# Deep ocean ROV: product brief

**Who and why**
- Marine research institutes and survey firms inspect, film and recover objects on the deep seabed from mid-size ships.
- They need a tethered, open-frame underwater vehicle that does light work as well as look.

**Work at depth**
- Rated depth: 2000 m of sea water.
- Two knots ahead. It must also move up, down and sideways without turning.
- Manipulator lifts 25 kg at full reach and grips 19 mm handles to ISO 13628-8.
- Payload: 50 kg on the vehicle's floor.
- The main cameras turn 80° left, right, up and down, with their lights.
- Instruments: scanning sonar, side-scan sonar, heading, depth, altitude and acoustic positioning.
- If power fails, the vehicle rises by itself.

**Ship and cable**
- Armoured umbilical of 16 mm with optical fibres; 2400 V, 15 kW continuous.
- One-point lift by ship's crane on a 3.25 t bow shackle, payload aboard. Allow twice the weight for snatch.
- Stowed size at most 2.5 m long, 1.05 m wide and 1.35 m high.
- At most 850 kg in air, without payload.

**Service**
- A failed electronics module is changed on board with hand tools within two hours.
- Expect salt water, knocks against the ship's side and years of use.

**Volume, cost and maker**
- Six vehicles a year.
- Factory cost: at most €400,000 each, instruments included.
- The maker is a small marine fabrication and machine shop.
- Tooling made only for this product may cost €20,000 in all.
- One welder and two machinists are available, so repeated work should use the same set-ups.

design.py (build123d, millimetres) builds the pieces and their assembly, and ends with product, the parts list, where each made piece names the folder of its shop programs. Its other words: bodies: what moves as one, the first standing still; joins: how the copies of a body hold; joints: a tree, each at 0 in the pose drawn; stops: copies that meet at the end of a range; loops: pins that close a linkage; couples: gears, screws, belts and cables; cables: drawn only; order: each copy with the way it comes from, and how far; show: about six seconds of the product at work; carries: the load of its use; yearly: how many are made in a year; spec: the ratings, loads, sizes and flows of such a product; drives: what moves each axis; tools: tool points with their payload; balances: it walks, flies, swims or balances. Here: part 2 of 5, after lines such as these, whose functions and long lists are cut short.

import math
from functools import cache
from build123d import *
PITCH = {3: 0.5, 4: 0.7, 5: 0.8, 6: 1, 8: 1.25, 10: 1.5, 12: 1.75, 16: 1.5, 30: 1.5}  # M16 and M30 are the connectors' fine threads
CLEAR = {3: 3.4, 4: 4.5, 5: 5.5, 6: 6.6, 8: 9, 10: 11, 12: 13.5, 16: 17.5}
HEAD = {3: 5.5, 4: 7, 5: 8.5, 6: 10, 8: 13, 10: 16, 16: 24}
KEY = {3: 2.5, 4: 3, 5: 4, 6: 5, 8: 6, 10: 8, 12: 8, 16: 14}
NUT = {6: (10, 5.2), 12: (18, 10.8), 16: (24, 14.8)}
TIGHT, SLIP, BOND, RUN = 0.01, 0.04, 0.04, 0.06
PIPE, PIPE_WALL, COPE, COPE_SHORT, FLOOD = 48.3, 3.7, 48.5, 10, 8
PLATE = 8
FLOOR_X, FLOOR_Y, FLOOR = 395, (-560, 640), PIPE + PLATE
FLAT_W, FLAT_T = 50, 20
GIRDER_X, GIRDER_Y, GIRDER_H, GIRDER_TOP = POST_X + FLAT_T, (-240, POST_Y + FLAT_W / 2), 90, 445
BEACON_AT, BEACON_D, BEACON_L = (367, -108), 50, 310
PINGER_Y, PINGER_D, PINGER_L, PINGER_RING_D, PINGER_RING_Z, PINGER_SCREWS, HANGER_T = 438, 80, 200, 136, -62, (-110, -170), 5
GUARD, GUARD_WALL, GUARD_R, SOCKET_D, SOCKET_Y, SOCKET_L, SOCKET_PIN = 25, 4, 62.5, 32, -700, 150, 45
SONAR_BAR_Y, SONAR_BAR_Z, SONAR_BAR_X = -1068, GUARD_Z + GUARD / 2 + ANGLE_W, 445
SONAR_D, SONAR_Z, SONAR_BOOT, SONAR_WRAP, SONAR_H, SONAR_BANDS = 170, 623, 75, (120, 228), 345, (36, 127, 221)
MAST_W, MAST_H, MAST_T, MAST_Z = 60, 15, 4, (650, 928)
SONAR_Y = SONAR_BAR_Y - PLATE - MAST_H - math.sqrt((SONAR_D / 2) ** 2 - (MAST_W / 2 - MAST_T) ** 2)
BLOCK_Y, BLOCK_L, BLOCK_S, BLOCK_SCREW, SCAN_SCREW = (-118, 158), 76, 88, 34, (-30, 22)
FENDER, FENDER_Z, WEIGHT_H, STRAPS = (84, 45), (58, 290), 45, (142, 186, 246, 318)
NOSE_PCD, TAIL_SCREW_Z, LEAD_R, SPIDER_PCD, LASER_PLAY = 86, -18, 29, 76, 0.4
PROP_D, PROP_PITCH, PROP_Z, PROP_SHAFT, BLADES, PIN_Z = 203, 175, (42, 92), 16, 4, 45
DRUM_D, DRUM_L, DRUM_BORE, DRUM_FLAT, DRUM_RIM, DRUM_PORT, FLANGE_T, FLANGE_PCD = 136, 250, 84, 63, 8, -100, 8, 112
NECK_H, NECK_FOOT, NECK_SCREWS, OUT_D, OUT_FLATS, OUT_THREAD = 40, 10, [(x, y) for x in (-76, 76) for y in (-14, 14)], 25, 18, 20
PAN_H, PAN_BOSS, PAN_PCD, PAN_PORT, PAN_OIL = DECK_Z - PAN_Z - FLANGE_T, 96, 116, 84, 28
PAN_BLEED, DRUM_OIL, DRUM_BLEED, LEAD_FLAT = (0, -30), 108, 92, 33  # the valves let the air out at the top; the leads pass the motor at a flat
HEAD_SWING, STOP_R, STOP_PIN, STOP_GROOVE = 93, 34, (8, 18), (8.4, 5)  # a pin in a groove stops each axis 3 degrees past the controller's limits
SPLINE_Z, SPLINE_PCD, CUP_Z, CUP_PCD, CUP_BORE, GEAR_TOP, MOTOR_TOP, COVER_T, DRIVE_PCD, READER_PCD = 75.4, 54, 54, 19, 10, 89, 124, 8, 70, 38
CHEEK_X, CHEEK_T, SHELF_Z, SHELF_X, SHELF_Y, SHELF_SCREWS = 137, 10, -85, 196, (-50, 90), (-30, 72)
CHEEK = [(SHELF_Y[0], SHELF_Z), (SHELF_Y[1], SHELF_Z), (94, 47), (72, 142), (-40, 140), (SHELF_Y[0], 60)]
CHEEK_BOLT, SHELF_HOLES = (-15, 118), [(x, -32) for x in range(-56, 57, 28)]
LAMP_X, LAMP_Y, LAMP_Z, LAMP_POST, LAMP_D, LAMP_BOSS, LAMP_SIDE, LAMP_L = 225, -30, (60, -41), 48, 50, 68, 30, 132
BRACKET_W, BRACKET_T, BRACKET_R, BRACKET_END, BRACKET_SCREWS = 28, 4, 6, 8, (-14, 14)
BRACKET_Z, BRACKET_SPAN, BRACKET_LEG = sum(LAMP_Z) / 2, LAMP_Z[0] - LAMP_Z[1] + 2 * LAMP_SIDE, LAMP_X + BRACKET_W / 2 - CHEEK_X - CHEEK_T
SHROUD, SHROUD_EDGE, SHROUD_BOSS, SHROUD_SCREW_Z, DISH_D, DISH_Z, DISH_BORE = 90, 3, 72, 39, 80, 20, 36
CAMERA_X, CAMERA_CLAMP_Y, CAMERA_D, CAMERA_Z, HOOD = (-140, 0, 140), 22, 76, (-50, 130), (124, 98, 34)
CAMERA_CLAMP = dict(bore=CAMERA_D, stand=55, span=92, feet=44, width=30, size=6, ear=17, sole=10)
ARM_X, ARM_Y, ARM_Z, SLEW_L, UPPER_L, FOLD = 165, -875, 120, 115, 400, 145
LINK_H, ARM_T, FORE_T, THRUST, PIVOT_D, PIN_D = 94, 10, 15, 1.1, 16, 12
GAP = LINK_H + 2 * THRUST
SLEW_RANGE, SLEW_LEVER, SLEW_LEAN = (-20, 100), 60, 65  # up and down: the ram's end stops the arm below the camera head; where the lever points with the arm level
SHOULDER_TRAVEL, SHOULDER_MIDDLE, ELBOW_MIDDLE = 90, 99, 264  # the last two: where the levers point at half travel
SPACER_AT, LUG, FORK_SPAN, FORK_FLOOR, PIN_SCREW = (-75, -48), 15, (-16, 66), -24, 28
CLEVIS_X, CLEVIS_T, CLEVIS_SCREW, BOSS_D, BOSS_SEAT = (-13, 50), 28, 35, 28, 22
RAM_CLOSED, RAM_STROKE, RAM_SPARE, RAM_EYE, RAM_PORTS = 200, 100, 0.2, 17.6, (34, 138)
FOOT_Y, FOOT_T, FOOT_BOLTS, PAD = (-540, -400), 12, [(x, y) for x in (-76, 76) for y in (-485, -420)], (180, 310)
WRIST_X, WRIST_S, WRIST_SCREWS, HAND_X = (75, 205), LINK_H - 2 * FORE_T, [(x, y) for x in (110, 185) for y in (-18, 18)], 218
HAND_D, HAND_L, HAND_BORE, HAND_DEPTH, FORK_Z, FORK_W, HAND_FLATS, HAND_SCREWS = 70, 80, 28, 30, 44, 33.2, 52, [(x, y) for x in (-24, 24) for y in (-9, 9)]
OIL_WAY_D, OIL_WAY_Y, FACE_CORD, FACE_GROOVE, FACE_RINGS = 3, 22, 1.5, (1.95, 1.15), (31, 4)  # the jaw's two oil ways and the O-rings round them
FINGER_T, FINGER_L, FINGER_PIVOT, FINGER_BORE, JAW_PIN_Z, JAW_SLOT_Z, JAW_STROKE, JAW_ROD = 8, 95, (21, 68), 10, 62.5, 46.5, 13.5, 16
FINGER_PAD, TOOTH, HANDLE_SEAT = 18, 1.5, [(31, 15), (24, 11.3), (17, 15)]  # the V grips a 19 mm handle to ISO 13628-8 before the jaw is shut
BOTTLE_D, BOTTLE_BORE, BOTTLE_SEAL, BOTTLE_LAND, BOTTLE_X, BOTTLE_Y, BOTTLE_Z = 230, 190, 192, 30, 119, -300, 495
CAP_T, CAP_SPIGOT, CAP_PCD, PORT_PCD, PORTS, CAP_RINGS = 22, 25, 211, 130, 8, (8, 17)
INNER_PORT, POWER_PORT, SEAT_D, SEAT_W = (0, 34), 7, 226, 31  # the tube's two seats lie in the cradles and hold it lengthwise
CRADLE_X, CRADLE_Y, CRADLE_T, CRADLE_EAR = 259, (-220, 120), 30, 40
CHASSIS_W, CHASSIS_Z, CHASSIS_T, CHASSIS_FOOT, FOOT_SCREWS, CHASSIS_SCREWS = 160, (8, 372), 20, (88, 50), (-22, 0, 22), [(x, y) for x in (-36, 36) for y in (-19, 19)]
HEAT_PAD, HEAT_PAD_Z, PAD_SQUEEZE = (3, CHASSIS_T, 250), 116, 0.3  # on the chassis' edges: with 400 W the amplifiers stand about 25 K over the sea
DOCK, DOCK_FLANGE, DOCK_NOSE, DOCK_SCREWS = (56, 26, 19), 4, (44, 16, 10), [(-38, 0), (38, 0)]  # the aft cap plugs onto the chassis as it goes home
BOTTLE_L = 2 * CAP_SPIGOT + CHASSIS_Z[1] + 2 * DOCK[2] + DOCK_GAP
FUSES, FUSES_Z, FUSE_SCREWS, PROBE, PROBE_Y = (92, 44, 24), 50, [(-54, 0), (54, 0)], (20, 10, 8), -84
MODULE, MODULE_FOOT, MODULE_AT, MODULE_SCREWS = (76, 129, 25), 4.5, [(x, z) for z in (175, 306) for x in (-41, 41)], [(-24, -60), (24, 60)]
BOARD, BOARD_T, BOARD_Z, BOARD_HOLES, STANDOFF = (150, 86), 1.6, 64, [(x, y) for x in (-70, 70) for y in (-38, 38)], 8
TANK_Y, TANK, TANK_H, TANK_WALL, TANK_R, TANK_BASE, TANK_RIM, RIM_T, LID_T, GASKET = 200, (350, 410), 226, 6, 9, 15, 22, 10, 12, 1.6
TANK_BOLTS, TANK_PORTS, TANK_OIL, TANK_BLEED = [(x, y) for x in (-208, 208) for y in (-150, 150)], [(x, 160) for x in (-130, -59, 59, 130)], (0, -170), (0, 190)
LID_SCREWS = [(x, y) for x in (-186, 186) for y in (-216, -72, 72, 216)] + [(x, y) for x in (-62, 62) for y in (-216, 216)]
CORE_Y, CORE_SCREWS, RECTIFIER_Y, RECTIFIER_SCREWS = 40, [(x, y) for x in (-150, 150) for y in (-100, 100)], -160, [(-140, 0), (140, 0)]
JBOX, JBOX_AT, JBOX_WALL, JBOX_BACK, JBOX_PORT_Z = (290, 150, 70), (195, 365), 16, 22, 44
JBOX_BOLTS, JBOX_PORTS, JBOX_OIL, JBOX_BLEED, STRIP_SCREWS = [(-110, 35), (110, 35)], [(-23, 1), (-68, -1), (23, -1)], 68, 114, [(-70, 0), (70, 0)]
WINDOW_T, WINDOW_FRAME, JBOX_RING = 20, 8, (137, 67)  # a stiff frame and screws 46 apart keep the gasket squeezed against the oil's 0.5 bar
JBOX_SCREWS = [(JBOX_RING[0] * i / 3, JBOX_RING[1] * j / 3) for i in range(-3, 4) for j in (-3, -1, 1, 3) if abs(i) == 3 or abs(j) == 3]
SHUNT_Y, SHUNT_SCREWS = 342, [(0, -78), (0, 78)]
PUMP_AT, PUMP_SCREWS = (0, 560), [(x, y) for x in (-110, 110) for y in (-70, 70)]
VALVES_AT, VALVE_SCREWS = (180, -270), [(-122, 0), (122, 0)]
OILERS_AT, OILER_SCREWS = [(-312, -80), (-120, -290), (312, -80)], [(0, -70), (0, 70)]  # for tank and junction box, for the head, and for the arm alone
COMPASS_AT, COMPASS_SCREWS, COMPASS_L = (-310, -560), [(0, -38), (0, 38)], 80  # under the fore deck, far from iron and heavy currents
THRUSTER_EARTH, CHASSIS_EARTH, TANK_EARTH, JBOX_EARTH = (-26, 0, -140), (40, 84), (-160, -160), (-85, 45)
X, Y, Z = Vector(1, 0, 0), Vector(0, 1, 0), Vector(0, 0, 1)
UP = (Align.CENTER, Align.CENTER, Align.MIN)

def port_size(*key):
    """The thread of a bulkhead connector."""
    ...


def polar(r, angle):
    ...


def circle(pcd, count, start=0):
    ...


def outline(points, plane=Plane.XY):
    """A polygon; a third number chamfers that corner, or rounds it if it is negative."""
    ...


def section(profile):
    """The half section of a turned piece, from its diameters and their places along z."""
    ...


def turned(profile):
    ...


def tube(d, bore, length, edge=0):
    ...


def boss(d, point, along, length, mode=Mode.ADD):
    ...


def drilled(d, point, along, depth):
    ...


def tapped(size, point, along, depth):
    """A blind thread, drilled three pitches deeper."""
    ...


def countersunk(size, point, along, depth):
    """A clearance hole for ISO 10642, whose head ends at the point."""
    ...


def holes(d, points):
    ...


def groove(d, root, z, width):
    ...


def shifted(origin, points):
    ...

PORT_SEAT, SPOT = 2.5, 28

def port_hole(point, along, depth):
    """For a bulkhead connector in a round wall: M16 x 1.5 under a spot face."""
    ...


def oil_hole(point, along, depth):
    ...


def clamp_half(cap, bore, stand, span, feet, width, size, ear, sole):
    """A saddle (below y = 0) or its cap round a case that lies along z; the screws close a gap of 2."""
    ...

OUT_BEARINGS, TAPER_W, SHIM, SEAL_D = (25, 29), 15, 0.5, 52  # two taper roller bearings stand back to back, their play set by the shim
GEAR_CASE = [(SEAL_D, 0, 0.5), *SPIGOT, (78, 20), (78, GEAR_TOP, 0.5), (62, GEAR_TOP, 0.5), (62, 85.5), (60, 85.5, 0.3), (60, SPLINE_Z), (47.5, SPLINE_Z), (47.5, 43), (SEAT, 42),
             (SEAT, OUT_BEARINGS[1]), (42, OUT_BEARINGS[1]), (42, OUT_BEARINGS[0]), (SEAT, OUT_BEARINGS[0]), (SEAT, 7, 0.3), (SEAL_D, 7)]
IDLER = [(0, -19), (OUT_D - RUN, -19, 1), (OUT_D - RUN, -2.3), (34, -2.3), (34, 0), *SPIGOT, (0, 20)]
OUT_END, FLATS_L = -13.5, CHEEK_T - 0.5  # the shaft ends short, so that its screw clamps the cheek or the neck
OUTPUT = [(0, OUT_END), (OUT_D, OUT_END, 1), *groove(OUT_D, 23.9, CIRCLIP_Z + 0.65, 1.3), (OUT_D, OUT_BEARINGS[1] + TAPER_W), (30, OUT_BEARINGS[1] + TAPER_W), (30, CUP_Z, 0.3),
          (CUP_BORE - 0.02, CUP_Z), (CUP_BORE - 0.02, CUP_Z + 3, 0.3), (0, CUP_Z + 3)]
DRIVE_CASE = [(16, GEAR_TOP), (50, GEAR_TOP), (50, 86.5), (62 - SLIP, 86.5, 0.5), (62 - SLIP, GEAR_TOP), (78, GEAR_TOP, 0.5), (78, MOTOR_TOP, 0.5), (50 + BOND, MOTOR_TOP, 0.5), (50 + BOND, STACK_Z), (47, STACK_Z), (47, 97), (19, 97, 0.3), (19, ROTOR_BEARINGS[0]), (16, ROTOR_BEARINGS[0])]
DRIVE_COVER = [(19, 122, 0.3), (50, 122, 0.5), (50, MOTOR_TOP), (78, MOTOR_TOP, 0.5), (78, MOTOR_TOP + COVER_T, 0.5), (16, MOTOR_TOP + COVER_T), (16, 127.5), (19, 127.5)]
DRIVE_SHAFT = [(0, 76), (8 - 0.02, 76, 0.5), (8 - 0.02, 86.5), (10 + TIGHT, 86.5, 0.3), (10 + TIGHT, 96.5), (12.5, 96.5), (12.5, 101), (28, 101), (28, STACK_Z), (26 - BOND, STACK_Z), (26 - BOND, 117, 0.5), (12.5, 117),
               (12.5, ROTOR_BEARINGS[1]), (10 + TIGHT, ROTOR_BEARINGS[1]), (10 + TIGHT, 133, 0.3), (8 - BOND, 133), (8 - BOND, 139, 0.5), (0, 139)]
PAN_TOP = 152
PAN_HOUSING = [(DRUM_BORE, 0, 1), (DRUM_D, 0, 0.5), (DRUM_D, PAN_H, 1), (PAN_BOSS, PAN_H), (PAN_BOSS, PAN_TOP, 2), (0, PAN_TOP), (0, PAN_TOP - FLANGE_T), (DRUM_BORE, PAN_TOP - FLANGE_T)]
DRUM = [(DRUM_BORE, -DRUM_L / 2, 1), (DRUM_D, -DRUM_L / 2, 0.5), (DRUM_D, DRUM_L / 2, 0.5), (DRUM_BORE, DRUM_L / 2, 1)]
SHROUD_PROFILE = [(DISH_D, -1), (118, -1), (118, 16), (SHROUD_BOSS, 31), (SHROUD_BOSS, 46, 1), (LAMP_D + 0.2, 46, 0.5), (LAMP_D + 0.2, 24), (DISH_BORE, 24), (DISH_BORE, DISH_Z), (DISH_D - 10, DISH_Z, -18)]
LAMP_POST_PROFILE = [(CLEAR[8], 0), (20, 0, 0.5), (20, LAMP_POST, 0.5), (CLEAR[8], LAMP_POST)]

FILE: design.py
def make_gear_case():
    with BuildPart() as case:
        revolve(section(GEAR_CASE), Axis.Z)
        for p in circle(FLANGE_PCD, 4, 45):
            countersunk(5, p, Z, FLANGE_T)
        with BuildSketch():
            end = HEAD_SWING - math.degrees((STOP_GROOVE[0] - STOP_PIN[0]) / 2 / STOP_R)
            with BuildLine() as path:
                CenterArc((0, 0), STOP_R, -end, 2 * end)
            SlotArc(path.wire(), STOP_GROOVE[0])
        extrude(amount=STOP_GROOVE[1], mode=Mode.SUBTRACT)
        for p in circle(SPLINE_PCD, 12):
            tapped(3, (*p, SPLINE_Z), -Z, 7)
        for p in circle(DRIVE_PCD, 3, 30):
            tapped(4, (*p, GEAR_TOP), -Z, 14)
    return case.part


def make_idler_cap():
    with BuildPart() as cap:
        revolve(section(IDLER), Axis.Z)
        for p in circle(FLANGE_PCD, 4, 45):
            countersunk(5, p, Z, FLANGE_T)
    return cap.part


def make_output_shaft():
    with BuildPart() as shaft:
        revolve(section(OUTPUT), Axis.Z)
        with Locations((0, OUT_FLATS / 2 + 5, OUT_END), (0, -OUT_FLATS / 2 - 5, OUT_END)):
            Box(OUT_D, 10, FLATS_L, align=UP, mode=Mode.SUBTRACT)
        tapped(8, (0, 0, OUT_END), Z, OUT_THREAD)
        for p in circle(CUP_PCD, 6):
            tapped(5, (*p, CUP_Z), -Z, 8)
    return shaft.part


def make_drive_case():
    with BuildPart() as case:
        revolve(section(DRIVE_CASE), Axis.Z)
        split(bisect_by=Plane.XZ.offset(-LEAD_FLAT))
        for p in circle(DRIVE_PCD, 3, 30):
            drilled(CLEAR[4], (*p, MOTOR_TOP), -Z, MOTOR_TOP - GEAR_TOP)
    return case.part


def make_drive_cover():
    with BuildPart() as cover:
        revolve(section(DRIVE_COVER), Axis.Z)
        split(bisect_by=Plane.XZ.offset(-LEAD_FLAT))
        top = MOTOR_TOP + COVER_T
        for p in circle(DRIVE_PCD, 3, 30):
            drilled(CLEAR[4], (*p, top), -Z, COVER_T)
        for p in circle(READER_PCD, 2):
            drilled(3, (*p, top), -Z, COVER_T + 2)
        drilled(6, (0, 20, top), -Z, COVER_T + 2)  # for the motor's leads
    return cover.part


def make_drive_shaft():
    return turned(DRIVE_SHAFT)


def make_pan_housing():
    with BuildPart() as housing:
        revolve(section(PAN_HOUSING), Axis.Z)
        for p in circle(FLANGE_PCD, 4, 45):
            tapped(5, p, Z, 14)
        for p in circle(PAN_PCD, 4, 45):
            tapped(6, (*p, PAN_H), -Z, 14)
        port_hole((0, DRUM_D / 2, PAN_PORT), -Y, 28)
        oil_hole((0, DRUM_D / 2, PAN_OIL), -Y, 28)
        drilled(8, (*PAN_BLEED, PAN_TOP), -Z, FLANGE_T)
    return housing.part


def make_tilt_drum():
    """It lies along z, with the flat for the neck toward +y."""
    with BuildPart() as drum:
        revolve(section(DRUM), Axis.Z)
        with Locations((0, DRUM_FLAT + 5, 0)):
            Box(DRUM_D, 10, DRUM_L - 2 * DRUM_RIM, mode=Mode.SUBTRACT)
        for s in (-1, 1):
            for p in circle(FLANGE_PCD, 4, 45):
                tapped(5, (*p, s * DRUM_L / 2), -s * Z, 14)
        for z, x in NECK_SCREWS:
            tapped(6, (x, DRUM_FLAT, z), -Y, 12)
        drilled(16, (0, DRUM_FLAT, DRUM_PORT), -Y, 23)
        for z in (DRUM_OIL, DRUM_BLEED):
            drilled(8, (0, DRUM_FLAT, z), -Y, 23)
    return drum.part


def make_head_neck():
    with BuildPart() as neck:
        with BuildSketch():
            RectangleRounded(170, 50, 8)
            holes(CLEAR[6], NECK_SCREWS)
        extrude(amount=NECK_FOOT)
        with BuildSketch():
            RectangleRounded(2 * STOP_R + 20, 50, 12)
        extrude(amount=NECK_H)
        drilled(OUT_D + 0.05, (0, 0, NECK_H), -Z, 3)
        with BuildSketch(Plane.XY.offset(NECK_H)):
            SlotOverall(36, OUT_FLATS + 0.05)
        extrude(amount=-3 - CHEEK_T, mode=Mode.SUBTRACT)
        drilled(CLEAR[8], (0, 0, 0), Z, NECK_H)
        drilled(15, (0, 0, 0), Z, 17)
        drilled(STOP_PIN[0], (STOP_R, 0, 0), Z, NECK_H)
    return neck.part


def cheek(driven):
    """In the cradle's y and z; its face z = 0 is toward starboard."""
    with BuildPart() as plate:
        with BuildSketch() as side:
            add(outline([(*p, -8) if p[1] > SHELF_Z else p for p in CHEEK]))
            with BuildSketch(mode=Mode.SUBTRACT):
                Circle((OUT_D + LASER_PLAY if driven else 28) / 2)
                if driven:
                    Rectangle(OUT_D + 1, OUT_FLATS + LASER_PLAY, mode=Mode.INTERSECT)
            holes(6, [(LAMP_Y, BRACKET_Z + z) for z in BRACKET_SCREWS] + [CHEEK_BOLT])
            if driven:
                holes(STOP_PIN[0], [(STOP_R, 0)])
        extrude(amount=CHEEK_T)
        for y in SHELF_SCREWS:
            tapped(5, (y, SHELF_Z, CHEEK_T / 2), Y, 14)
    return plate.part


def make_drive_cheek():
    return cheek(True)


def make_idler_cheek():
    return cheek(False)


def make_camera_shelf():
    with BuildPart() as shelf:
        with BuildSketch():
            with Locations((0, sum(SHELF_Y) / 2)):
                RectangleRounded(2 * SHELF_X, SHELF_Y[1] - SHELF_Y[0], 8)
            holes(CLEAR[5], [(s * (CHEEK_X + CHEEK_T / 2), y) for s in (-1, 1) for y in SHELF_SCREWS])
            holes(CLEAR[6], SHELF_HOLES)
            holes(6, [(x + s * CAMERA_CLAMP["feet"] / 2, CAMERA_CLAMP_Y) for x in CAMERA_X for s in (-1, 1)])
        extrude(amount=PLATE)
    return shelf.part


def make_camera_saddle():
    return clamp_half(False, **CAMERA_CLAMP)


def make_camera_cap():
    return clamp_half(True, **CAMERA_CLAMP)


def make_camera_hood():
    with BuildPart() as hood:
        with BuildSketch():
            RectangleRounded(*HOOD[:2], 14)
        extrude(amount=HOOD[2])
        with BuildSketch():
            RectangleRounded(HOOD[0] - 8, HOOD[1] - 8, 10)
        extrude(amount=HOOD[2] - 14, mode=Mode.SUBTRACT)
        drilled(84.1, (0, 0, 0), Z, HOOD[2])
        drilled(5, (-HOOD[0] / 2, 0, HOOD[2] - 7), X, 22)
    return hood.part


def make_lamp_diffuser():
    """An open white dish round the bare glass, which the sea cools."""
    with BuildPart() as shroud:
        with BuildSketch(Plane.XY.offset(-1)):
            RectangleRounded(SHROUD, SHROUD, 14)
        extrude(amount=50)
        chamfer(shroud.edges().group_by(Axis.Z)[0], SHROUD_EDGE)
        revolve(section(SHROUD_PROFILE), Axis.Z, mode=Mode.INTERSECT)
        drilled(5, (-SHROUD_BOSS / 2, 0, SHROUD_SCREW_Z), X, 13)
    return shroud.part


def make_lamp_bracket():
    """A strap bent to a U: its back is screwed to a cheek, and a lamp swivels on a screw in each leg."""
    w, h, t, r = BRACKET_SPAN / 2 + BRACKET_T, BRACKET_LEG, BRACKET_T, BRACKET_R
    with BuildPart() as bracket:
        extrude(outline([(w, 0), (w, h, -r - t), (-w, h, -r - t), (-w, 0), (t - w, 0), (t - w, h - t, -r), (w - t, h - t, -r), (w - t, 0)]), BRACKET_W, Z)
        fillet(bracket.edges().filter_by(Axis.X).group_by(Axis.Y)[0], BRACKET_END)
        drilled(CLEAR[8], (w, BRACKET_W / 2, BRACKET_W / 2), -X, 2 * w)
        for x in BRACKET_SCREWS:
            drilled(CLEAR[6], (x, h, BRACKET_W / 2), -Y, t)
    return bracket.part


def make_lamp_post():
    return turned(LAMP_POST_PROFILE)


# Arm
def linkage(travel, middle, side, axis_x=0):
    """Lever and anchor of a ram that lies on the chord of the lever's arc, so that the ends of its stroke are the joint's stops."""
    lever = (RAM_STROKE / 2 - RAM_SPARE) / polar(1, travel / 2)[1]
    anchor = Vector(axis_x, 0) + polar(polar(lever, travel / 2)[0], middle) + polar(RAM_CLOSED + RAM_STROKE / 2, middle + 90 * side)
    return lever, (anchor.X, anchor.Y)


def teeth(start, end, count):
    """A saw edge with its tips on the line, and the metal to its left."""
    step = (Vector(end) - Vector(start)) / count
    return [tuple(Vector(start) + step * (k / 2) + Z.cross(step.normalized()) * (TOOTH * (k % 2)))[:2] for k in range(2 * count)]


def slew_linkage():
    """The slew ram lies off the chord, so that it is strongest where the arm is level or raised. Gives its anchor, and its leverage at the top."""
    top, low = (Vector(polar(SLEW_LEVER, SLEW_LEAN + end)) for end in SLEW_RANGE)
    closed, open_, chord = RAM_CLOSED + RAM_SPARE, RAM_CLOSED + RAM_STROKE - RAM_SPARE, top - low
    off = math.degrees(math.acos((open_ ** 2 - closed ** 2 - chord.length ** 2) / (2 * closed * chord.length)))
    line = chord.normalized().rotate(Axis.Z, -off)
    return tuple(top + line * closed)[:2], top.cross(line).length


SLEW_Y, SLEW_PIN = ARM_Y + SLEW_L, polar(SLEW_LEVER, SLEW_LEAN)
SLEW_ANCHOR, SLEW_LEVERAGE = slew_linkage()
SLEW_END, SLEW_LUG_TOP = SLEW_L + round(SLEW_PIN[0]) + LUG, round(SLEW_PIN[1]) + LUG
SHOULDER_LEVER, SHOULDER_ANCHOR = linkage(SHOULDER_TRAVEL, SHOULDER_MIDDLE, 1)
ELBOW_LEVER, ELBOW_ANCHOR = linkage(FOLD, ELBOW_MIDDLE, 1, -UPPER_L)
SHOULDER_PIN = polar(SHOULDER_LEVER, SHOULDER_MIDDLE + SHOULDER_TRAVEL / 2)
ELBOW_PIN = polar(ELBOW_LEVER, ELBOW_MIDDLE + FOLD / 2 - 180)
SPACER_SCREWS = [SPACER_AT, *shifted(SHOULDER_ANCHOR, [(-CLEVIS_SCREW, 0)]), *shifted(ELBOW_ANCHOR, [(CLEVIS_SCREW, 0)])]
LUG_X = round(SHOULDER_PIN[0]) - LUG
BUSH_D, EYE_SLOT = 18, RAM_EYE + 0.4
HAND = [(HAND_BORE, 0, 1), (HAND_D, 0, 1), (HAND_D, HAND_L, 2), (JAW_ROD, HAND_L), (JAW_ROD, 39), (19.2, 39), (19.2, 36.3), (JAW_ROD, 36.3), (JAW_ROD, HAND_DEPTH, 0.5), (HAND_BORE, HAND_DEPTH)]
JAW_PISTON = [(0, 2), (HAND_BORE - RUN, 2, 0.5), *groove(HAND_BORE - RUN, 24.8, 7, 2.7), (HAND_BORE - RUN, 12, 0.5), (22, 12), (22, HAND_DEPTH - JAW_STROKE, 0.5), (JAW_ROD - RUN, HAND_DEPTH - JAW_STROKE),
              (JAW_ROD - RUN, JAW_PIN_Z + 7, 1), (0, JAW_PIN_Z + 7)]
SPACER, SPACER_THREAD = [(0, 0), (16, 0, 0.5), (16, GAP, 0.5), (0, GAP)], 18
PIN_GRIP = GAP + 2 * ARM_T
CLIP_AT = PIN_GRIP + 1.2  # with room for the plates' rolled thickness
ANCHOR_PIN = [(0, -3), (18, -3, 0.5), (18, 0), (PIN_D + 0.03, 0), (PIN_D + 0.03, ARM_T - 1), (PIN_D - 0.03, ARM_T - 0.5), *groove(PIN_D - 0.03, 11.5, CLIP_AT + 0.5, 1.1), (PIN_D - 0.03, CLIP_AT + 4, 1), (0, CLIP_AT + 4)]
FINGER_SLOT = (-FINGER_PIVOT[0], JAW_PIN_Z - FINGER_PIVOT[1])
HEEL, POCKET = (FINGER_L - FINGER_PAD, FINGER_PIVOT[0] - 0.5), [(59, 9), (39, 9)]
FINGER = [(-10, -10, -9), (30, -8, -30), (62, -7, -30), (FINGER_L, 14, -3), *teeth((FINGER_L, HEEL[1]), HEEL, 6), *teeth(HEEL, POCKET[0], 5), *teeth(*POCKET, 5), POCKET[1], *HANDLE_SEAT, (11, 15, -3), (-1, 33, -5), (-16, 30, -5)]
BOSS_L, PIVOT_SCREW_Y = (WRIST_S - EYE_SLOT) / 2, (FORK_W + HAND_FLATS) / 4
ELBOW_BOSS = [(PIN_D + 0.1, 0), (BOSS_D, 0, 0.5), (BOSS_D, BOSS_L), (BOSS_SEAT + 0.06, BOSS_L), (BOSS_SEAT + 0.06, BOSS_L + FORE_T - 0.5, 0.8), (PIN_D + 0.1, BOSS_L + FORE_T - 0.5)]


def make_arm_foot():
    with BuildPart() as foot:
        with BuildSketch():
            with Locations((0, sum(FOOT_Y) / 2)):
                RectangleRounded(PAD[0], FOOT_Y[1] - FOOT_Y[0], 8)
            holes(CLEAR[10], FOOT_BOLTS)
        extrude(amount=FOOT_T)
    return foot.part


def make_base_cheek():
    """In y and z about the slew axis."""
    low, back, (y, z) = FLOOR + FOOT_T - ARM_Z, FOOT_Y[1] - 10 - SLEW_Y, SLEW_ANCHOR
    with BuildPart() as plate:
        with BuildSketch():
            add(outline([(-32, -32, -31), (60, -28, -100), (140, low, -40), (back, low), (back, 0, -15), (y + 52, z + 22, -20), (y - 30, z + 22, -20), (120, 32, -60), (-32, 32, -31)]))
            holes(BUSH_D, [(0, 0)])
            holes(PIN_D, [SLEW_ANCHOR])
            holes(CLEAR[8], [(y + CLEVIS_SCREW, z)])
        extrude(amount=ARM_T)
    return plate.part


def make_slew_link():
    """About the shoulder's axis; the slew axis crosses it along x at y = SLEW_L."""
    h = LINK_H / 2
    with BuildPart() as link:
        extrude(outline([(28, -28, -27), (28, 62, -12), (h, 84, -12), (h, SLEW_END), (-h, SLEW_END), (-h, 74, -16), (LUG_X, 56, -10), (LUG_X, 26, -10), (-28, 8, -12), (-28, -28, -27)], Plane.XY.offset(-h)), LINK_H, Z)
        with Locations((0, SLEW_END - LUG, h)):
            Box(LINK_H, 2 * LUG, SLEW_LUG_TOP - h, align=UP)
        with BuildSketch(Plane.XY.offset(-h)):  # the slew ram's fork
            with Locations((0, SLEW_L + 10)):
                SlotOverall(80, EYE_SLOT, rotation=90)
        extrude(amount=2 * LINK_H, mode=Mode.SUBTRACT)
        with BuildSketch(Plane.YZ.offset(FORK_FLOOR)):  # the shoulder ram's fork
            with Locations((sum(FORK_SPAN) / 2, 0)):
                SlotCenterToCenter(FORK_SPAN[1] - FORK_SPAN[0], EYE_SLOT)
        extrude(amount=LUG_X, mode=Mode.SUBTRACT)
        for s in (-1, 1):
            tapped(12, (0, 0, s * h), -s * Z, 22)
            tapped(12, (s * h, SLEW_L, 0), -s * X, 22)
        drilled(PIN_D, (*SHOULDER_PIN, h), -Z, LINK_H)
        drilled(PIN_D, (h, SLEW_L + SLEW_PIN[0], SLEW_PIN[1]), -X, LINK_H)
        drilled(5, (LUG_X, SHOULDER_PIN[1], PIN_SCREW), X, LUG)  # set screws hold both pins
        drilled(5, (PIN_SCREW, SLEW_L + SLEW_PIN[0], SLEW_LUG_TOP), -Z, LUG)
    return link.part


def make_upper_arm_plate():
    with BuildPart() as plate:
        with BuildSketch():
            add(outline([(32, -34, -30), (32, 32, -30), (-200, 68, -60), (-UPPER_L - 32, 32, -30), (-UPPER_L - 32, -40, -30), (-325, -80, -40), (-70, -64, -60)]))
            holes(BUSH_D, [(0, 0), (-UPPER_L, 0)])
            holes(PIN_D, [SHOULDER_ANCHOR, ELBOW_ANCHOR])
            holes(CLEAR[8], SPACER_SCREWS)
        extrude(amount=ARM_T)
    return plate.part


def make_forearm_plate():
    with BuildPart() as plate:
        with BuildSketch():
            w = WRIST_S / 2
            add(outline([(WRIST_X[1], -w, -6), (WRIST_X[1], w, -6), (-70, w + 12, -21), (-70, 6, -21), (-22, -w, -30)]))
            holes(12, [(0, 0)])
            holes(BOSS_SEAT, [ELBOW_PIN])
            holes(CLEAR[8], WRIST_SCREWS)
        extrude(amount=FORE_T)
        for p in WRIST_SCREWS:  # both faces, so that one plate serves above and below
            countersunk(8, (*p, FORE_T), -Z, FORE_T)
            countersunk(8, p, Z, FORE_T)
    return plate.part


def make_arm_spacer():
    with BuildPart() as spacer:
        revolve(section(SPACER), Axis.Z)
        tapped(8, (0, 0, 0), Z, SPACER_THREAD)
        tapped(8, (0, 0, GAP), -Z, SPACER_THREAD)
    return spacer.part


def make_anchor_pin():
    return turned(ANCHOR_PIN)


def make_ram_clevis():
    """It spans the gap between two plates along y, and bears the anchor pin right up to the ram's eye."""
    with BuildPart() as clevis:
        with BuildSketch(Plane.XY.offset(-CLEVIS_T / 2)):
            with Locations((sum(CLEVIS_X) / 2, 0)):
                Rectangle(CLEVIS_X[1] - CLEVIS_X[0], GAP)
            SlotCenterToCenter(-2 * CLEVIS_X[0], EYE_SLOT, mode=Mode.SUBTRACT)
        extrude(amount=CLEVIS_T)
        drilled(PIN_D, (0, GAP / 2, 0), -Y, GAP)
        for s in (-1, 1):
            tapped(8, (CLEVIS_SCREW, s * GAP / 2, 0), -s * Y, SPACER_THREAD)
    return clevis.part


def make_elbow_boss():
    with BuildPart() as boss_:
        revolve(section(ELBOW_BOSS), Axis.Z)
        drilled(5, (BOSS_D / 2, 0, BOSS_L / 2), -X, BOSS_D / 2)
    return boss_.part


def make_jaw_body():
    """z runs toward the fingers, which swing in x."""
    with BuildPart() as body:
        revolve(section(HAND), Axis.Z)
        with Locations((0, 0, FORK_Z)):
            Box(HAND_D, FORK_W, HAND_L, align=UP, mode=Mode.SUBTRACT)
        with Locations((0, HAND_FLATS / 2 + 10, FORK_Z + 8), (0, -HAND_FLATS / 2 - 10, FORK_Z + 8)):
            Box(HAND_D, 20, HAND_L, align=UP, mode=Mode.SUBTRACT)
        for p in HAND_SCREWS:
            drilled(CLEAR[6], p, Z, FORK_Z)
            drilled(11, (*p, FORK_Z), -Z, 8)
        for x in (-FINGER_PIVOT[0], FINGER_PIVOT[0]):
            drilled(8, (x, HAND_FLATS / 2, FINGER_PIVOT[1]), -Y, HAND_FLATS)
            drilled(4, (x, PIVOT_SCREW_Y, HAND_L), -Z, HAND_L - FINGER_PIVOT[1])
        drilled(8, (0, HAND_FLATS / 2, JAW_PIN_Z), -Y, HAND_FLATS / 2)  # the cross pin goes in here, behind a plug
        drilled(3, (0, -HAND_FLATS / 2, JAW_PIN_Z), Y, HAND_FLATS / 2)  # and is punched out from here
        drilled(OIL_WAY_D, (0, OIL_WAY_Y, 0), Z, HAND_DEPTH - 1)  # oil to the rod side, through a plugged cross hole
        drilled(4.2, (0, HAND_D / 2, HAND_DEPTH - 3), -Y, HAND_D / 2 - 12)
        drilled(5, (0, HAND_D / 2, HAND_DEPTH - 3), -Y, 8)
    return body.part


def make_jaw_piston():
    with BuildPart() as piston:
        revolve(section(JAW_PISTON), Axis.Z)
        with Locations((0, 0, JAW_SLOT_Z)):
            Box(JAW_ROD, FINGER_T + 0.4, 30, align=UP, mode=Mode.SUBTRACT)
        drilled(6, (0, JAW_ROD / 2, JAW_PIN_Z), -Y, JAW_ROD)
    return piston.part


def make_finger():
    """About its pivot: x toward the tip, y toward the other finger."""
    with BuildPart() as finger:
        with BuildSketch():
            add(outline(FINGER))
            holes(FINGER_BORE, [(0, 0)])
            lever = Vector(FINGER_SLOT[1], -FINGER_SLOT[0])
            with Locations(lever):
                SlotCenterToCenter(3, 6.3, rotation=math.degrees(math.atan2(lever.Y, lever.X)), mode=Mode.SUBTRACT)
        extrude(amount=FINGER_T)
    return finger.part


# Pressure housings, transformer tank and junction box
BOTTLE_SEATS = [y - BOTTLE_Y for y in CRADLE_Y]
BOTTLE = [(BOTTLE_SEAL, 0, 0.8), (BOTTLE_D, 0, 1), *(p for z in BOTTLE_SEATS for p in groove(BOTTLE_D, SEAT_D, z, SEAT_W)), (BOTTLE_D, BOTTLE_L, 1), (BOTTLE_SEAL, BOTTLE_L, 0.8),
          (BOTTLE_SEAL, BOTTLE_L - BOTTLE_LAND + 2), (BOTTLE_BORE, BOTTLE_L - BOTTLE_LAND), (BOTTLE_BORE, BOTTLE_LAND), (BOTTLE_SEAL, BOTTLE_LAND - 2)]
END_CAP = [(0, -CAP_T), (BOTTLE_D, -CAP_T, 2), (BOTTLE_D, 0, 0.5), (BOTTLE_SEAL - 0.08, 0), *(p for z in CAP_RINGS for p in groove(BOTTLE_SEAL - 0.08, 186.4, z, 4.7)), (BOTTLE_SEAL - 0.08, CAP_SPIGOT, 1), (0, CAP_SPIGOT)]
CAP_PORTS = circle(PORT_PCD, PORTS, 180 / PORTS)
CHASSIS_EDGE = BOTTLE_BORE / 2 - HEAT_PAD[0] + PAD_SQUEEZE
CHASSIS_SIDE = [(CHASSIS_W / 2, CHASSIS_Z[0]), (CHASSIS_W / 2, HEAT_PAD_Z - 16, -8), (CHASSIS_EDGE, HEAT_PAD_Z - 2), (CHASSIS_EDGE, CHASSIS_Z[1], 4)]  # leads pass round its narrow part
CHASSIS = CHASSIS_SIDE + [(-x, *rest) for x, *rest in reversed(CHASSIS_SIDE)]


def make_housing_tube():
    with BuildPart() as housing:
        revolve(section(BOTTLE), Axis.Z)
        for p in circle(CAP_PCD, 4, 45):
            tapped(6, p, Z, 15)
            tapped(6, (*p, BOTTLE_L), -Z, 15)
    return housing.part


def end_cap(ports):
    with BuildPart() as cap:
        revolve(section(END_CAP), Axis.Z)
        for p in circle(CAP_PCD, 4, 45):
            drilled(CLEAR[6], (*p, -CAP_T), Z, CAP_T)
        for p in circle(CAP_PCD, 2):
            drilled(6, (*p, -CAP_T), Z, CAP_T)  # two of its screws jack the cap off here
        for size, p in ports:
            drilled(size, (*p, -CAP_T), Z, 18)
            drilled(size - PITCH[size], (*p, -CAP_T), Z, CAP_T + CAP_SPIGOT)
        for p in CHASSIS_SCREWS:
            tapped(5, (*p, CAP_SPIGOT), -Z, 13)
    return cap.part


def make_end_cap():
    return end_cap([(16, p) for p in [*CAP_PORTS, INNER_PORT]])


def make_power_cap():
    return end_cap([(port_size("drive", "aft", k), p) for k, p in enumerate(CAP_PORTS)])


def make_chassis():
    """A heat spreader; y runs along the tube from the end cap's inner face, and the board is on top."""
    top = CHASSIS_T / 2
    with BuildPart() as chassis:
        extrude(outline(CHASSIS), top, Z, both=True)
        for face in (1, -1):
            for x, y in MODULE_AT:
                for u, v in MODULE_SCREWS:
                    tapped(4, (x + face * u, y + v, face * top), -face * Z, 8)
        for p in shifted((0, BOARD_Z), BOARD_HOLES):
            tapped(3, (*p, top), -Z, 7)
        for p in [*shifted((0, FUSES_Z), FUSE_SCREWS), (-CHASSIS_EARTH[0], CHASSIS_EARTH[1])]:
            tapped(4, (*p, -top), Z, 8)
        for x in FOOT_SCREWS:
            tapped(5, (x, CHASSIS_Z[0], 0), Y, 14)
        for x, _ in DOCK_SCREWS:
            tapped(4, (x, CHASSIS_Z[1], 0), -Y, 8)
    return chassis.part


def make_chassis_foot():
    with BuildPart() as foot:
        with BuildSketch():
            RectangleRounded(*CHASSIS_FOOT, 6)
            holes(CLEAR[5], CHASSIS_SCREWS)
        extrude(amount=CHASSIS_Z[0])
        for x in FOOT_SCREWS:
            countersunk(5, (x, 0, 0), Z, CHASSIS_Z[0])
    return foot.part


def make_control_board():
    with BuildPart() as board:
        with BuildSketch():
            Rectangle(*BOARD)
            holes(3.2, BOARD_HOLES)
        extrude(amount=BOARD_T)
    return board.part


def cradle(points, reliefs=()):
    with BuildPart() as plate:
        with BuildSketch(Plane.XY.offset(-CRADLE_T / 2)):
            add(outline(points + [(-x, *rest) for x, *rest in reversed(points)]))
            holes(SEAT_D, [(-BOTTLE_X, 0), (BOTTLE_X, 0)])
            Rectangle(2 * BOTTLE_X, 90, mode=Mode.SUBTRACT)
            for x, y in reliefs:  # for the router's cutter
                holes(13, [(x, y), (-x, y)])
        extrude(amount=CRADLE_T)
        for x in (-GIRDER_X, GIRDER_X):
            drilled(CLEAR[8], (x, BOTTLE_D / 2, 0), -Y, BOTTLE_D)
    return plate.part


def make_housing_cradle():
    seat, inside = GIRDER_TOP - BOTTLE_Z, GIRDER_X - FLAT_T / 2 - 1
    return cradle([(inside, -140, -20), (inside, seat), (CRADLE_X, seat), (CRADLE_X, -1)], [(inside + 0.5, seat - 6.4)])


def make_housing_yoke():
    return cradle([(CRADLE_X, 1), (CRADLE_X, CRADLE_EAR), (GIRDER_X - 15, CRADLE_EAR, -6.5), (GIRDER_X - 15, 90, -30), (175, 138, -40)])


def make_tank_base():
    with BuildPart() as base:
        with BuildSketch():
            RectangleRounded(2 * TANK_BOLTS[-1][0] + 20, TANK[1] + 24, 10)
            holes(CLEAR[8], TANK_BOLTS)
        extrude(amount=TANK_BASE)
        for p in shifted((0, CORE_Y), CORE_SCREWS) + shifted((0, RECTIFIER_Y), RECTIFIER_SCREWS):
            tapped(6, (*p, TANK_BASE), -Z, 8.5)
        tapped(4, (*TANK_EARTH, TANK_BASE), -Z, 10)
    return base.part


def make_tank_wall():
    """One of two halves, butt welded."""
    (w, h), t, r = (v / 2 for v in TANK), TANK_WALL, TANK_R
    with BuildPart() as wall:
        extrude(outline([(w, 0), (w, h, -r - t), (-w, h, -r - t), (-w, 0), (t - w, 0), (t - w, h - t, -r), (w - t, h - t, -r), (w - t, 0)]), TANK_H, Z)
    return wall.part

def tank_plate(thickness, screw, ports=()):
    with BuildPart() as plate:
        with BuildSketch():
            RectangleRounded(TANK[0] + 2 * TANK_RIM, TANK[1] + 2 * TANK_RIM, 12)
            holes(screw, LID_SCREWS)
            if ports:
                for k, p in enumerate(ports):
                    holes(port_size("tank", k), [p])
                holes(8, [TANK_OIL, TANK_BLEED])
            else:
                RectangleRounded(TANK[0] - 16, TANK[1] - 16, 8, mode=Mode.SUBTRACT)
        extrude(amount=thickness)
    return plate.part


def make_tank_rim():
    return tank_plate(RIM_T, 6)


def make_tank_gasket():
    return tank_plate(2, CLEAR[6])


def make_tank_lid():
    return tank_plate(LID_T, CLEAR[6], TANK_PORTS)


def make_junction_box():
    with BuildPart() as box:
        with BuildSketch():
            RectangleRounded(*JBOX[:2], 8)
        extrude(amount=JBOX[2])
        with BuildSketch(Plane.XY.offset(JBOX_BACK)):
            RectangleRounded(JBOX[0] - 2 * JBOX_WALL, JBOX[1] - 2 * JBOX_WALL, 12)
        extrude(amount=JBOX[2], mode=Mode.SUBTRACT)
        for p in JBOX_SCREWS:
            tapped(6, (*p, JBOX[2]), -Z, 14)
        for p in JBOX_BOLTS:
            tapped(8, p, Z, 13)
        for p in [*STRIP_SCREWS, JBOX_EARTH]:
            tapped(4, (*p, JBOX_BACK), -Z, 10)
        for k, (x, s) in enumerate(JBOX_PORTS):
            drilled(port_size("junction", k), (x, s * JBOX[1] / 2, JBOX_PORT_Z), -s * Y, JBOX_WALL)
        for x in (JBOX_OIL, JBOX_BLEED):
            drilled(8, (x, JBOX[1] / 2, JBOX_PORT_Z), -Y, JBOX_WALL)
    return box.part


def junction_plate(thickness, open_):
    with BuildPart() as plate:
        with BuildSketch():
            RectangleRounded(*JBOX[:2], 8)
            holes(CLEAR[6], JBOX_SCREWS)
            if open_:
                RectangleRounded(JBOX[0] - 2 * JBOX_WALL, JBOX[1] - 2 * JBOX_WALL, 12, mode=Mode.SUBTRACT)
        extrude(amount=thickness)
    return plate.part


def make_junction_gasket():
    return junction_plate(2, True)


def make_junction_lid():
    return junction_plate(WINDOW_T, False)


def make_junction_frame():
    return junction_plate(WINDOW_FRAME, True)


# Standard parts
BEARINGS = {6202: (15, 21.4, 35, 11), 6203: (17, 24.4, 40, 12), 6800: (10, 12.9, 19, 5)}
STUB, PLUG_L, SOCKET_HEX, STEM, NIPPLE_L, LUG_L, LUG_T, LOCK_T = 14, 44, 8, 12, 16, 15, 0.8, 0.5
SHELLS = {16: (22, SOCKET_HEX, STUB, 25, PLUG_L), 30: (36, 10, 20, 42, 64)}  # a connector's hexagon and its height, its stub, and the plug's diameter and length
STANDOFF_STUD = 6


def keyed(profile, size, top, depth):
    with BuildPart() as screw:
        revolve(section(profile), Axis.Z)
        with BuildSketch(Plane.XY.offset(top)):
            RegularPolygon(size / 2, 6, major_radius=False)
        extrude(amount=-depth, mode=Mode.SUBTRACT)
    return screw.part


def make_screw(d, length):
    return keyed([(0, -length), (d, -length, 0.1 * d), (d, 0), (HEAD[d], 0), (HEAD[d], d, 0.1 * d), (0, d)], KEY[d], d, 0.55 * d)


def make_sunk_screw(d, length):
    return keyed([(0, -length), (d, -length, 0.1 * d), (d, -0.62 * d), (2.24 * d, 0), (0, 0)], {4: 2.5, 5: 3, 8: 5}[d], 0, 0.4 * d)


def make_set_screw(d, length):
    return keyed([(0, -length), (d, -length, 0.12 * d), (d, 0), (0, 0)], d / 2, 0, 0.4 * length)


def make_nut(d):
    flats, high = NUT[d]
    with BuildPart() as nut:
        with BuildSketch():
            RegularPolygon(flats / 2, 6, major_radius=False)
        extrude(amount=high)
        Cylinder(0.47 * flats, high + 0.3 * d, align=UP)
        Hole(d / 2)
    return nut.part


def make_washer(bore, d, thickness):
    return tube(d, bore, thickness)


def make_dowel(d, length):
    return turned([(0, 0), (d, 0, 0.1 * d), (d, length, 0.1 * d), (0, length)])


def make_o_ring(bore, cord):
    with BuildPart() as ring:
        Torus((bore + cord) / 2, cord / 2)
    return ring.part


def make_inner_ring(size):
    bore, race, _, width = BEARINGS[size]
    return turned([(bore, 0, 0.3), (race, 0), *groove(race, race - 1.2, width / 2, width / 3), (race, width), (bore, width, 0.3)])


def make_outer_ring(size):
    """With the balls as one ridge"""
    _, race, d, width = BEARINGS[size]
    return turned([(d, width, 0.3), (d, 0, 0.3), (race + 0.2, 0), *groove(race + 0.2, race - 1, width / 2, width / 3 - 0.1), (race + 0.2, width)])


def make_taper_cone():
    """With the rollers as one ridge"""
    return turned([(OUT_D, 0, 0.3), (31, 0), (31, 2), (38.4, 2), (44.1, 12), (36, 12), (36, TAPER_W), (OUT_D, TAPER_W, 0.6)])


def make_taper_cup():
    return turned([(37.4, 0), (47, 0, 0.6), (47, 11.5), (44, 11.5)])


def make_circlip(root, wide, thickness):
    with BuildPart() as clip:
        with BuildSketch():
            with Locations((0, 0.2 * wide)):
                Circle(root / 2 + 0.8 * wide)
            with Locations((0, -root / 2 - 0.5)):
                RectangleRounded(10, 4.4, 1)
            Circle(root / 2, mode=Mode.SUBTRACT)
            Rectangle(3.2, root, align=(Align.CENTER, Align.MAX), mode=Mode.SUBTRACT)
            holes(1.7, [(x, -root / 2 - 1.2) for x in (-3.3, 3.3)])
        extrude(amount=thickness)
    return clip.part


def make_bush(bore, d, length, flange, lip):
    return turned([(bore + 0.04, -lip), (flange, -lip), (flange, 0), (d, 0), (d, length - lip, 0.3), (bore + 0.04, length - lip)])


def make_rod(length):
    return turned([(0, -length), (12, -length, 0.6), (12, 0, 0.6), (0, 0)])


def make_pivot_screw():
    return keyed([(0, -18), (12, -18, 1), (12, 0), (PIVOT_D - 0.02, 0), (PIVOT_D - 0.02, 12.2), (24, 12.2), (24, 23.2, 1), (0, 23.2)], 8, 23.2, 6)


def make_standoff():
    with BuildPart() as standoff:
        with BuildSketch():
            RegularPolygon(2.75, 6, major_radius=False)
        extrude(amount=STANDOFF)
        boss(3, (0, 0, 0), -Z, STANDOFF_STUD)
        drilled(3, (0, 0, STANDOFF), -Z, 6)
    return standoff.part


def make_socket(size):
    """Bulkhead connector; the stem seals on its O-ring under the hexagon."""
    flats, high, stub_l, _, _ = SHELLS[size]
    with BuildPart() as socket:
        with BuildSketch():
            RegularPolygon(flats / 2, 6, major_radius=False)
        extrude(amount=high)
        boss(size, (0, 0, -STEM), Z, STEM + high + stub_l)
    return socket.part


def make_relief_valve():
    with BuildPart() as valve:
        with BuildSketch():
            RegularPolygon(11, 6, major_radius=False)
        extrude(amount=SOCKET_HEX)
        revolve(section([(0, -STEM), (16, -STEM, 1), (16, 0), (19, 0), (19, 20, 2), (0, 20)]), Axis.Z)
    return valve.part


def make_hose_nipple():
    with BuildPart() as nipple:
        with BuildSketch():
            RegularPolygon(6, 6, major_radius=False)
        extrude(amount=5)
        boss(8, (0, 0, -PLATE), Z, PLATE + NIPPLE_L)
        Hole(1.5)
    return nipple.part


def make_fill_valve():
    return keyed([(0, -PLATE), (8, -PLATE, 0.8), (8, 0), (13, 0), (13, 2, 0.5), (0, 2)], 4, 2, 4)


def make_heat_pad():
    with BuildPart() as pad:
        Box(*HEAT_PAD, align=(Align.MIN, Align.CENTER, Align.MIN))
    return pad.part


def make_plug(size, cable):
    _, _, stub_l, d, length = SHELLS[size]
    return turned([(size, 0.5), (d, 0.5, 1), (d, length - 12, 1.5), (cable + 5, length - 12), (cable + 2, length), (cable, length), (cable, stub_l), (size, stub_l)])


def make_earth_lug():
    with BuildPart() as lug:
        with BuildSketch():
            Circle(4)
            Rectangle(8, 4, align=(Align.MIN, Align.CENTER))
            holes(4.3, [(0, 0)])
        extrude(amount=LUG_T)
        boss(4, (7, 0, 2.1), X, LUG_L - 7)
    return lug.part


def strap(r, corners, thickness, width, worm=False):
    """Round a cylinder and what lies against it on the +x side."""
    x, y = corners[0]
    turn = math.degrees(math.atan2(y, x) + math.acos(r / math.hypot(x, y)))
    with BuildPart() as band:
        with BuildSketch(Plane.XY.offset(-width / 2)) as loop:
            with BuildLine():
                Polyline(polar(r, turn), *corners, *[(u, -v) for u, v in reversed(corners)], polar(r, -turn))
                ThreePointArc(polar(r, -turn), (-r, 0), polar(r, turn))
            inside = make_face(mode=Mode.PRIVATE)
            offset(inside, thickness)
            add(inside, mode=Mode.SUBTRACT)
        extrude(amount=width)
        if worm:
            with Locations(Rot(0, 0, 195) * Pos(r + 5.3, 0)):
                Cylinder(5, 26, rotation=(90, 0, 0))
    return band.part


def make_band_clamp():
    return strap(SONAR_D / 2, [(SONAR_BAR_Y - PLATE - SONAR_Y, MAST_W / 2)], 0.8, 12, True)


def make_fender_strap():
    return strap(PIPE / 2, [(PIPE / 2 + FENDER[0], FENDER[1] / 2)], 1.5, 16)


def make_pipe_tie():
    return tube(PIPE + 3, PIPE, 14)


def make_corner_tie():
    with BuildPart() as tie:
        with Locations((0, 0, -5)):
            add(tube(PIPE + 3.3, PIPE + 0.3, 10))
    return tie.part


def make_guard_tie():
    return tube(GUARD + 3, GUARD, 10)


# Bought units
def stator_slots(d, bore, z, length, mode):
    with Locations((0, 0, z)):
        with PolarLocations((d + bore) / 4 - 1, 9):
            Box((d - bore) / 4, bore / 5, length, align=UP, mode=mode)


def make_stack(d, bore, length):
    with BuildPart() as stack:
        add(tube(d, bore, length))
        stator_slots(d, bore, 0, length, Mode.SUBTRACT)
    return stack.part


def make_windings(d, bore, length, overhang):
    with BuildPart() as windings:
        stator_slots(d, bore, 0, length, Mode.ADD)
        with Locations((0, 0, -overhang), (0, 0, length)):
            add(tube(0.92 * d - 1, bore + 1, overhang, 1))
    return windings.part


def make_rotor(d, bore, length):
    return tube(d, bore, length, 0.5)


def make_resolver_stator():
    return tube(37, 21, 14, 0.5)


def make_resolver_rotor():
    return tube(20, 12, 13, 0.5)


def make_seal_seat():
    return turned([(17.5, 22), (25, 22), (25, 28), (17.5, 28)])


def make_seal_cup():
    return turned([(25, 22), (28.7, 22), (28.7, 28), (27.5, 29), (19, 29), (19, 28), (25, 28)])


def make_seal_ring():
    return turned([(PROP_SHAFT - 0.12, 0), (30, 0, 1), (30, 4), (26, 5), (26, 14), (30, 15), (30, 18), (24, 18), (24, 22), (18, 22), (18, 12), (PROP_SHAFT - 0.12, 12)])


def make_diaphragm():
    return turned([(76.5, -168.9), (76.5, -167), (60, -167), (60, -183.8), (0, -183.8), (0, -185), (62.4, -185), (62.4, -168.9)])


def make_lip_seal():
    return turned([(OUT_D, 0), (SEAL_D, 0), (SEAL_D, 7, 0.5), (SEAL_D - 3, 7), (SEAL_D - 3, 2), (29, 2), (29, 6), (OUT_D, 6)])


def make_circular_spline():
    with BuildPart() as ring:
        add(tube(60, 43.3, 6.5, 0.5))
        with PolarLocations(SPLINE_PCD / 2, 12):
            Hole(1.75)
    return ring.part


def make_flexspline():
    with BuildPart() as cup:
        revolve(section([(CUP_BORE, 0), (38.6, 0), (42.4, 2), (42.4, 21), (42.9, 21.4), (42.9, 27.9), (41.3, 27.9), (41.3, 2.4), (38, 0.8), (27.2, 0.8), (27.2, 3.6), (CUP_BORE, 3.6)]), Axis.Z)
        with PolarLocations(CUP_PCD / 2, 6):
            Hole(CLEAR[5] / 2)
    return cup.part


def make_wave_generator():
    with BuildPart() as plug:
        revolve(section([(8, 0), (41, 0, 0.3), (41, 6.2), (37.8, 6.2), (37.8, 4), (33, 4), (33, 6.2), (18.8, 6.2), (18.8, 11.1), (8, 11.1)]), Axis.Z)
        drilled(3, (0, 0, 8.8), X, 10)
    return plug.part


def make_encoder_ring():
    return tube(20, 8, 6, 0.3)


def make_encoder_reader():
    with BuildPart() as reader:
        with BuildSketch():
            SlotOverall(READER_PCD + 8, 9)
            holes(CLEAR[3], circle(READER_PCD, 2))
        extrude(amount=3)
        Cylinder(14.5, 10, align=UP)
        drilled(21.5, (0, 0, 0), Z, 8)
    return reader.part


def make_lamp():
    with BuildPart() as lamp:
        revolve(section([(0, 24), (LAMP_D, 24, 0.5), (LAMP_D, 96, 2), (44, 96), (44, LAMP_L - 8, 3), (28, LAMP_L - 8), (28, LAMP_L), (16, LAMP_L), (16, LAMP_L + STUB), (0, LAMP_L + STUB)]), Axis.Z)
        boss(22, (0, 0, LAMP_BOSS), X, LAMP_SIDE)
        drilled(8, (LAMP_SIDE, 0, LAMP_BOSS), -X, 15)
    return lamp.part


def make_lamp_glass():
    return turned([(0, 3), (30, 3, -14), (30, 24), (0, 24)])


def make_camera():
    front, back = CAMERA_Z
    with BuildPart() as camera:
        revolve(section([(0, front + 8), (56, front + 8), (56, front + 3), (72, front + 3), (72, front), (84, front, 1.5), (84, front + 26, 2), (CAMERA_D, front + 26), (CAMERA_D, back, 4), (16, back), (16, back + STUB), (0, back + STUB)]), Axis.Z)
        for p in circle(64, 12):  # the screws of the port's ring
            boss(4.5, (*p, front + 3), -Z, 2)
            drilled(2, (*p, front + 1), Z, 1.5)
    return camera.part


def make_camera_port():
    return turned([(0, CAMERA_Z[0] - 4), (54, CAMERA_Z[0] - 4, -11), (54, CAMERA_Z[0] + 8), (0, CAMERA_Z[0] + 8)])


def make_sonar_case():
    return turned([(0, SONAR_BOOT + 10), (12.1, SONAR_BOOT + 10), (12.1, SONAR_BOOT), (SONAR_D - 4, SONAR_BOOT), (SONAR_D - 4, SONAR_H, -68), (16, SONAR_H), (16, SONAR_H + STUB), (0, SONAR_H + STUB)])


SONAR_FILL_WAY = Vector(*polar(1, -30))
SONAR_FILL = SONAR_FILL_WAY * (SONAR_D / 2) + Z * 58


def make_sonar_boot():
    with BuildPart() as boot:
        revolve(section([(0, 0), (SONAR_D, 0, -5), (SONAR_D, SONAR_BOOT), (SONAR_D - 12, SONAR_BOOT), (SONAR_D - 12, 6), (0, 6)]), Axis.Z)
        oil_hole(SONAR_FILL + SONAR_FILL_WAY * (PORT_SEAT - 1), -SONAR_FILL_WAY, 10)
    return boot.part


def make_sonar_transducer():
    with BuildPart() as head:
        with Locations((0, 0, 18)):
            Box(130, 24, 40, align=UP)
        boss(12, (0, 0, 58), Z, SONAR_BOOT + 10 - 58)
    return head.part


def make_sonar_wrap():
    return tube(SONAR_D, SONAR_D - 4, SONAR_WRAP[1] - SONAR_WRAP[0])


def make_transponder():
    with BuildPart() as pinger:
        revolve(section([(0, -2), (PINGER_D - 8, -2, -8), (PINGER_D - 8, -48), (PINGER_D, -48, 1), (PINGER_D, -PINGER_L, 3), (16, -PINGER_L), (16, -PINGER_L - STUB), (0, -PINGER_L - STUB)]), Axis.Z)
        for z in PINGER_SCREWS:
            drilled(6, (0, -PINGER_D / 2, z), Y, 14)
    return pinger.part


def make_beacon():
    with BuildPart() as beacon:
        revolve(section([(0, 0), (BEACON_D, 0, 1), (BEACON_D, 190), (BEACON_D + 10, 190, 1), (BEACON_D + 10, 215, 1), (BEACON_D, 215), (BEACON_D, BEACON_L, -12), (0, BEACON_L)]), Axis.Z)
        drilled(8, (0, 0, 0), Z, 16)
    return beacon.part


SCAN, SCAN_Y = (40, 390, 22), sum(BLOCK_Y) / 2
SCAN_HOLES = [(0, s * (BLOCK_Y[1] - SCAN_Y + SCAN_SCREW[1])) for s in (-1, 1)]


def make_side_scan():
    with BuildPart() as array:
        with BuildSketch():
            RectangleRounded(*SCAN[:2], 8)
            holes(CLEAR[6], SCAN_HOLES)
        extrude(amount=-SCAN[2])
        boss(16, (0, SCAN[1] / 2, -SCAN[2] / 2 - 2), Y, STUB)
    return array.part


def footed(screws, size, thickness, width):
    """Adds the flange of a unit that is screwed down."""
    with BuildSketch() as foot:
        RectangleRounded(max(2 * max(abs(p[0]) for p in screws) + 3 * size, width[0]), max(2 * max(abs(p[1]) for p in screws) + 3 * size, width[1]), size)
        holes(CLEAR[size], screws)
    extrude(foot.sketch, thickness, Z)


def make_module():
    with BuildPart() as module:
        with BuildSketch():
            Rectangle(*MODULE[:2])
            holes(CLEAR[4], MODULE_SCREWS)
        extrude(amount=MODULE_FOOT)
        Box(MODULE[0], MODULE[1] - 20, MODULE[2] - 5, align=UP)
        with Locations((0, -40, 0), (0, 40, 0)):
            Box(56, 12, MODULE[2], align=UP)  # keyed terminal plugs
    return module.part


def make_dock_plug():
    with BuildPart() as dock:
        with BuildSketch():
            RectangleRounded(*CHASSIS_FOOT, 6)
        extrude(amount=DOCK_FLANGE)
        for p in CHASSIS_SCREWS:
            countersunk(5, (*p, DOCK_FLANGE), -Z, DOCK_FLANGE)
        Box(*DOCK, align=UP)
        Box(*DOCK_NOSE[:2], DOCK[2] + DOCK_NOSE[2], align=UP)
        chamfer(dock.edges().group_by(Axis.Z)[-1], 2)
    return dock.part


def make_dock_socket():
    with BuildPart() as dock:
        footed(DOCK_SCREWS, 4, 4, (0, CHASSIS_T))
        Box(*DOCK, align=UP)
        with Locations((0, 0, DOCK[2] - DOCK_NOSE[2] - 1)):
            Box(DOCK_NOSE[0] + 0.4, DOCK_NOSE[1] + 0.4, DOCK[2], align=UP, mode=Mode.SUBTRACT)
    return dock.part


def make_fuse_block():
    with BuildPart() as block:
        footed(FUSE_SCREWS, 4, 4, (0, FUSES[1]))
        Box(*FUSES, align=UP)
    return block.part


def make_leak_probe():
    with BuildPart() as probe:
        Box(*PROBE, align=UP)
    return probe.part


def make_compass():
    with BuildPart() as pod:
        footed(COMPASS_SCREWS, 6, 8, (54, 0))
        revolve(section([(0, 0), (54, 0), (54, COMPASS_L, -6), (16, COMPASS_L), (16, COMPASS_L + STUB), (0, COMPASS_L + STUB)]), Axis.Z)
    return pod.part


def make_transformer():
    with BuildPart() as core:
        footed(CORE_SCREWS, 6, 9, (0, 300))
        Box(270, 220, 200, align=UP)
        with Locations(*[(x, 0, 100) for x in (-90, 0, 90)]):
            Box(78, 300, 130)
    return core.part


def make_rectifier():
    with BuildPart() as block:
        footed(RECTIFIER_SCREWS, 6, 9, (0, 56))
        Box(256, 56, 130, align=UP)
    return block.part


def make_terminal_strip():
    with BuildPart() as strip:
        footed(STRIP_SCREWS, 4, 4, (0, 24))
        Box(120, 24, 20, align=UP)
    return strip.part


def make_shunt_regulator():
    with BuildPart() as shunt:
        footed(SHUNT_SCREWS, 8, 8, (0, 0))
        with Locations((-20, 0, 0)):
            Box(40, 134, 150, align=UP)
        with Locations(*[(4, 0, z) for z in range(20, 150, 14)]):
            Box(12, 134, 5, align=UP)
        boss(16, (-40, 45, 50), -X, STUB)
    return shunt.part


PUMP_Z, PUMP_PORTS = 74, (-130, -100)


def make_hydraulic_pump():
    with BuildPart() as pump:
        Box(250, 160, 8, align=UP)
        with Locations(*[(x, 0) for x in (-60, 60)]):
            Box(30, 80, PUMP_Z, align=UP)
        boss(100, (-170, 0, PUMP_Z), X, 340)
        boss(124, (-50, 0, PUMP_Z), X, 190)
        boss(16, (110, 0, PUMP_Z), Z, 62 + STUB)
        for x in PUMP_PORTS:
            boss(14, (x, 0, PUMP_Z), Z, 64)
        for p in PUMP_SCREWS:
            drilled(CLEAR[8], p, Z, 8)
    return pump.part


VALVE_H, VALVE_PORTS = 110, [(x, y) for x in (-80, -40, 0, 40, 80) for y in (-42, -20)]


def make_valve_pack():
    with BuildPart() as pack:
        footed(VALVE_SCREWS, 8, 8, (0, 120))
        Box(216, 120, VALVE_H - 10, align=UP)
        for p in VALVE_PORTS + [(-80, 35), (-50, 35), (-20, 35)]:
            boss(12, p, Z, VALVE_H)
        boss(16, (20, 30, 0), Z, VALVE_H - 10 + STUB)
    return pack.part


OILER_H, OILER_PORTS = 250, circle(44, 3)


def make_oil_compensator():
    with BuildPart() as oiler:
        footed(OILER_SCREWS, 6, 8, (60, 0))
        revolve(section([(0, 0), (116, 0), (116, 120), (124, 120), (124, 140), (116, 140), (116, OILER_H - 12, 6), (0, OILER_H - 12)]), Axis.Z)
        for p in OILER_PORTS:
            boss(12, p, Z, OILER_H)
    return oiler.part


DEPTH_STEM = 24


def make_depth_sensor():
    return turned([(0, -DEPTH_STEM), (12, -DEPTH_STEM, 1), (12, 0), (36, 0, 1), (36, 40), (40, 40), (40, 52), (36, 52), (36, 90, 2), (16, 90), (16, 90 + STUB), (0, 90 + STUB)])
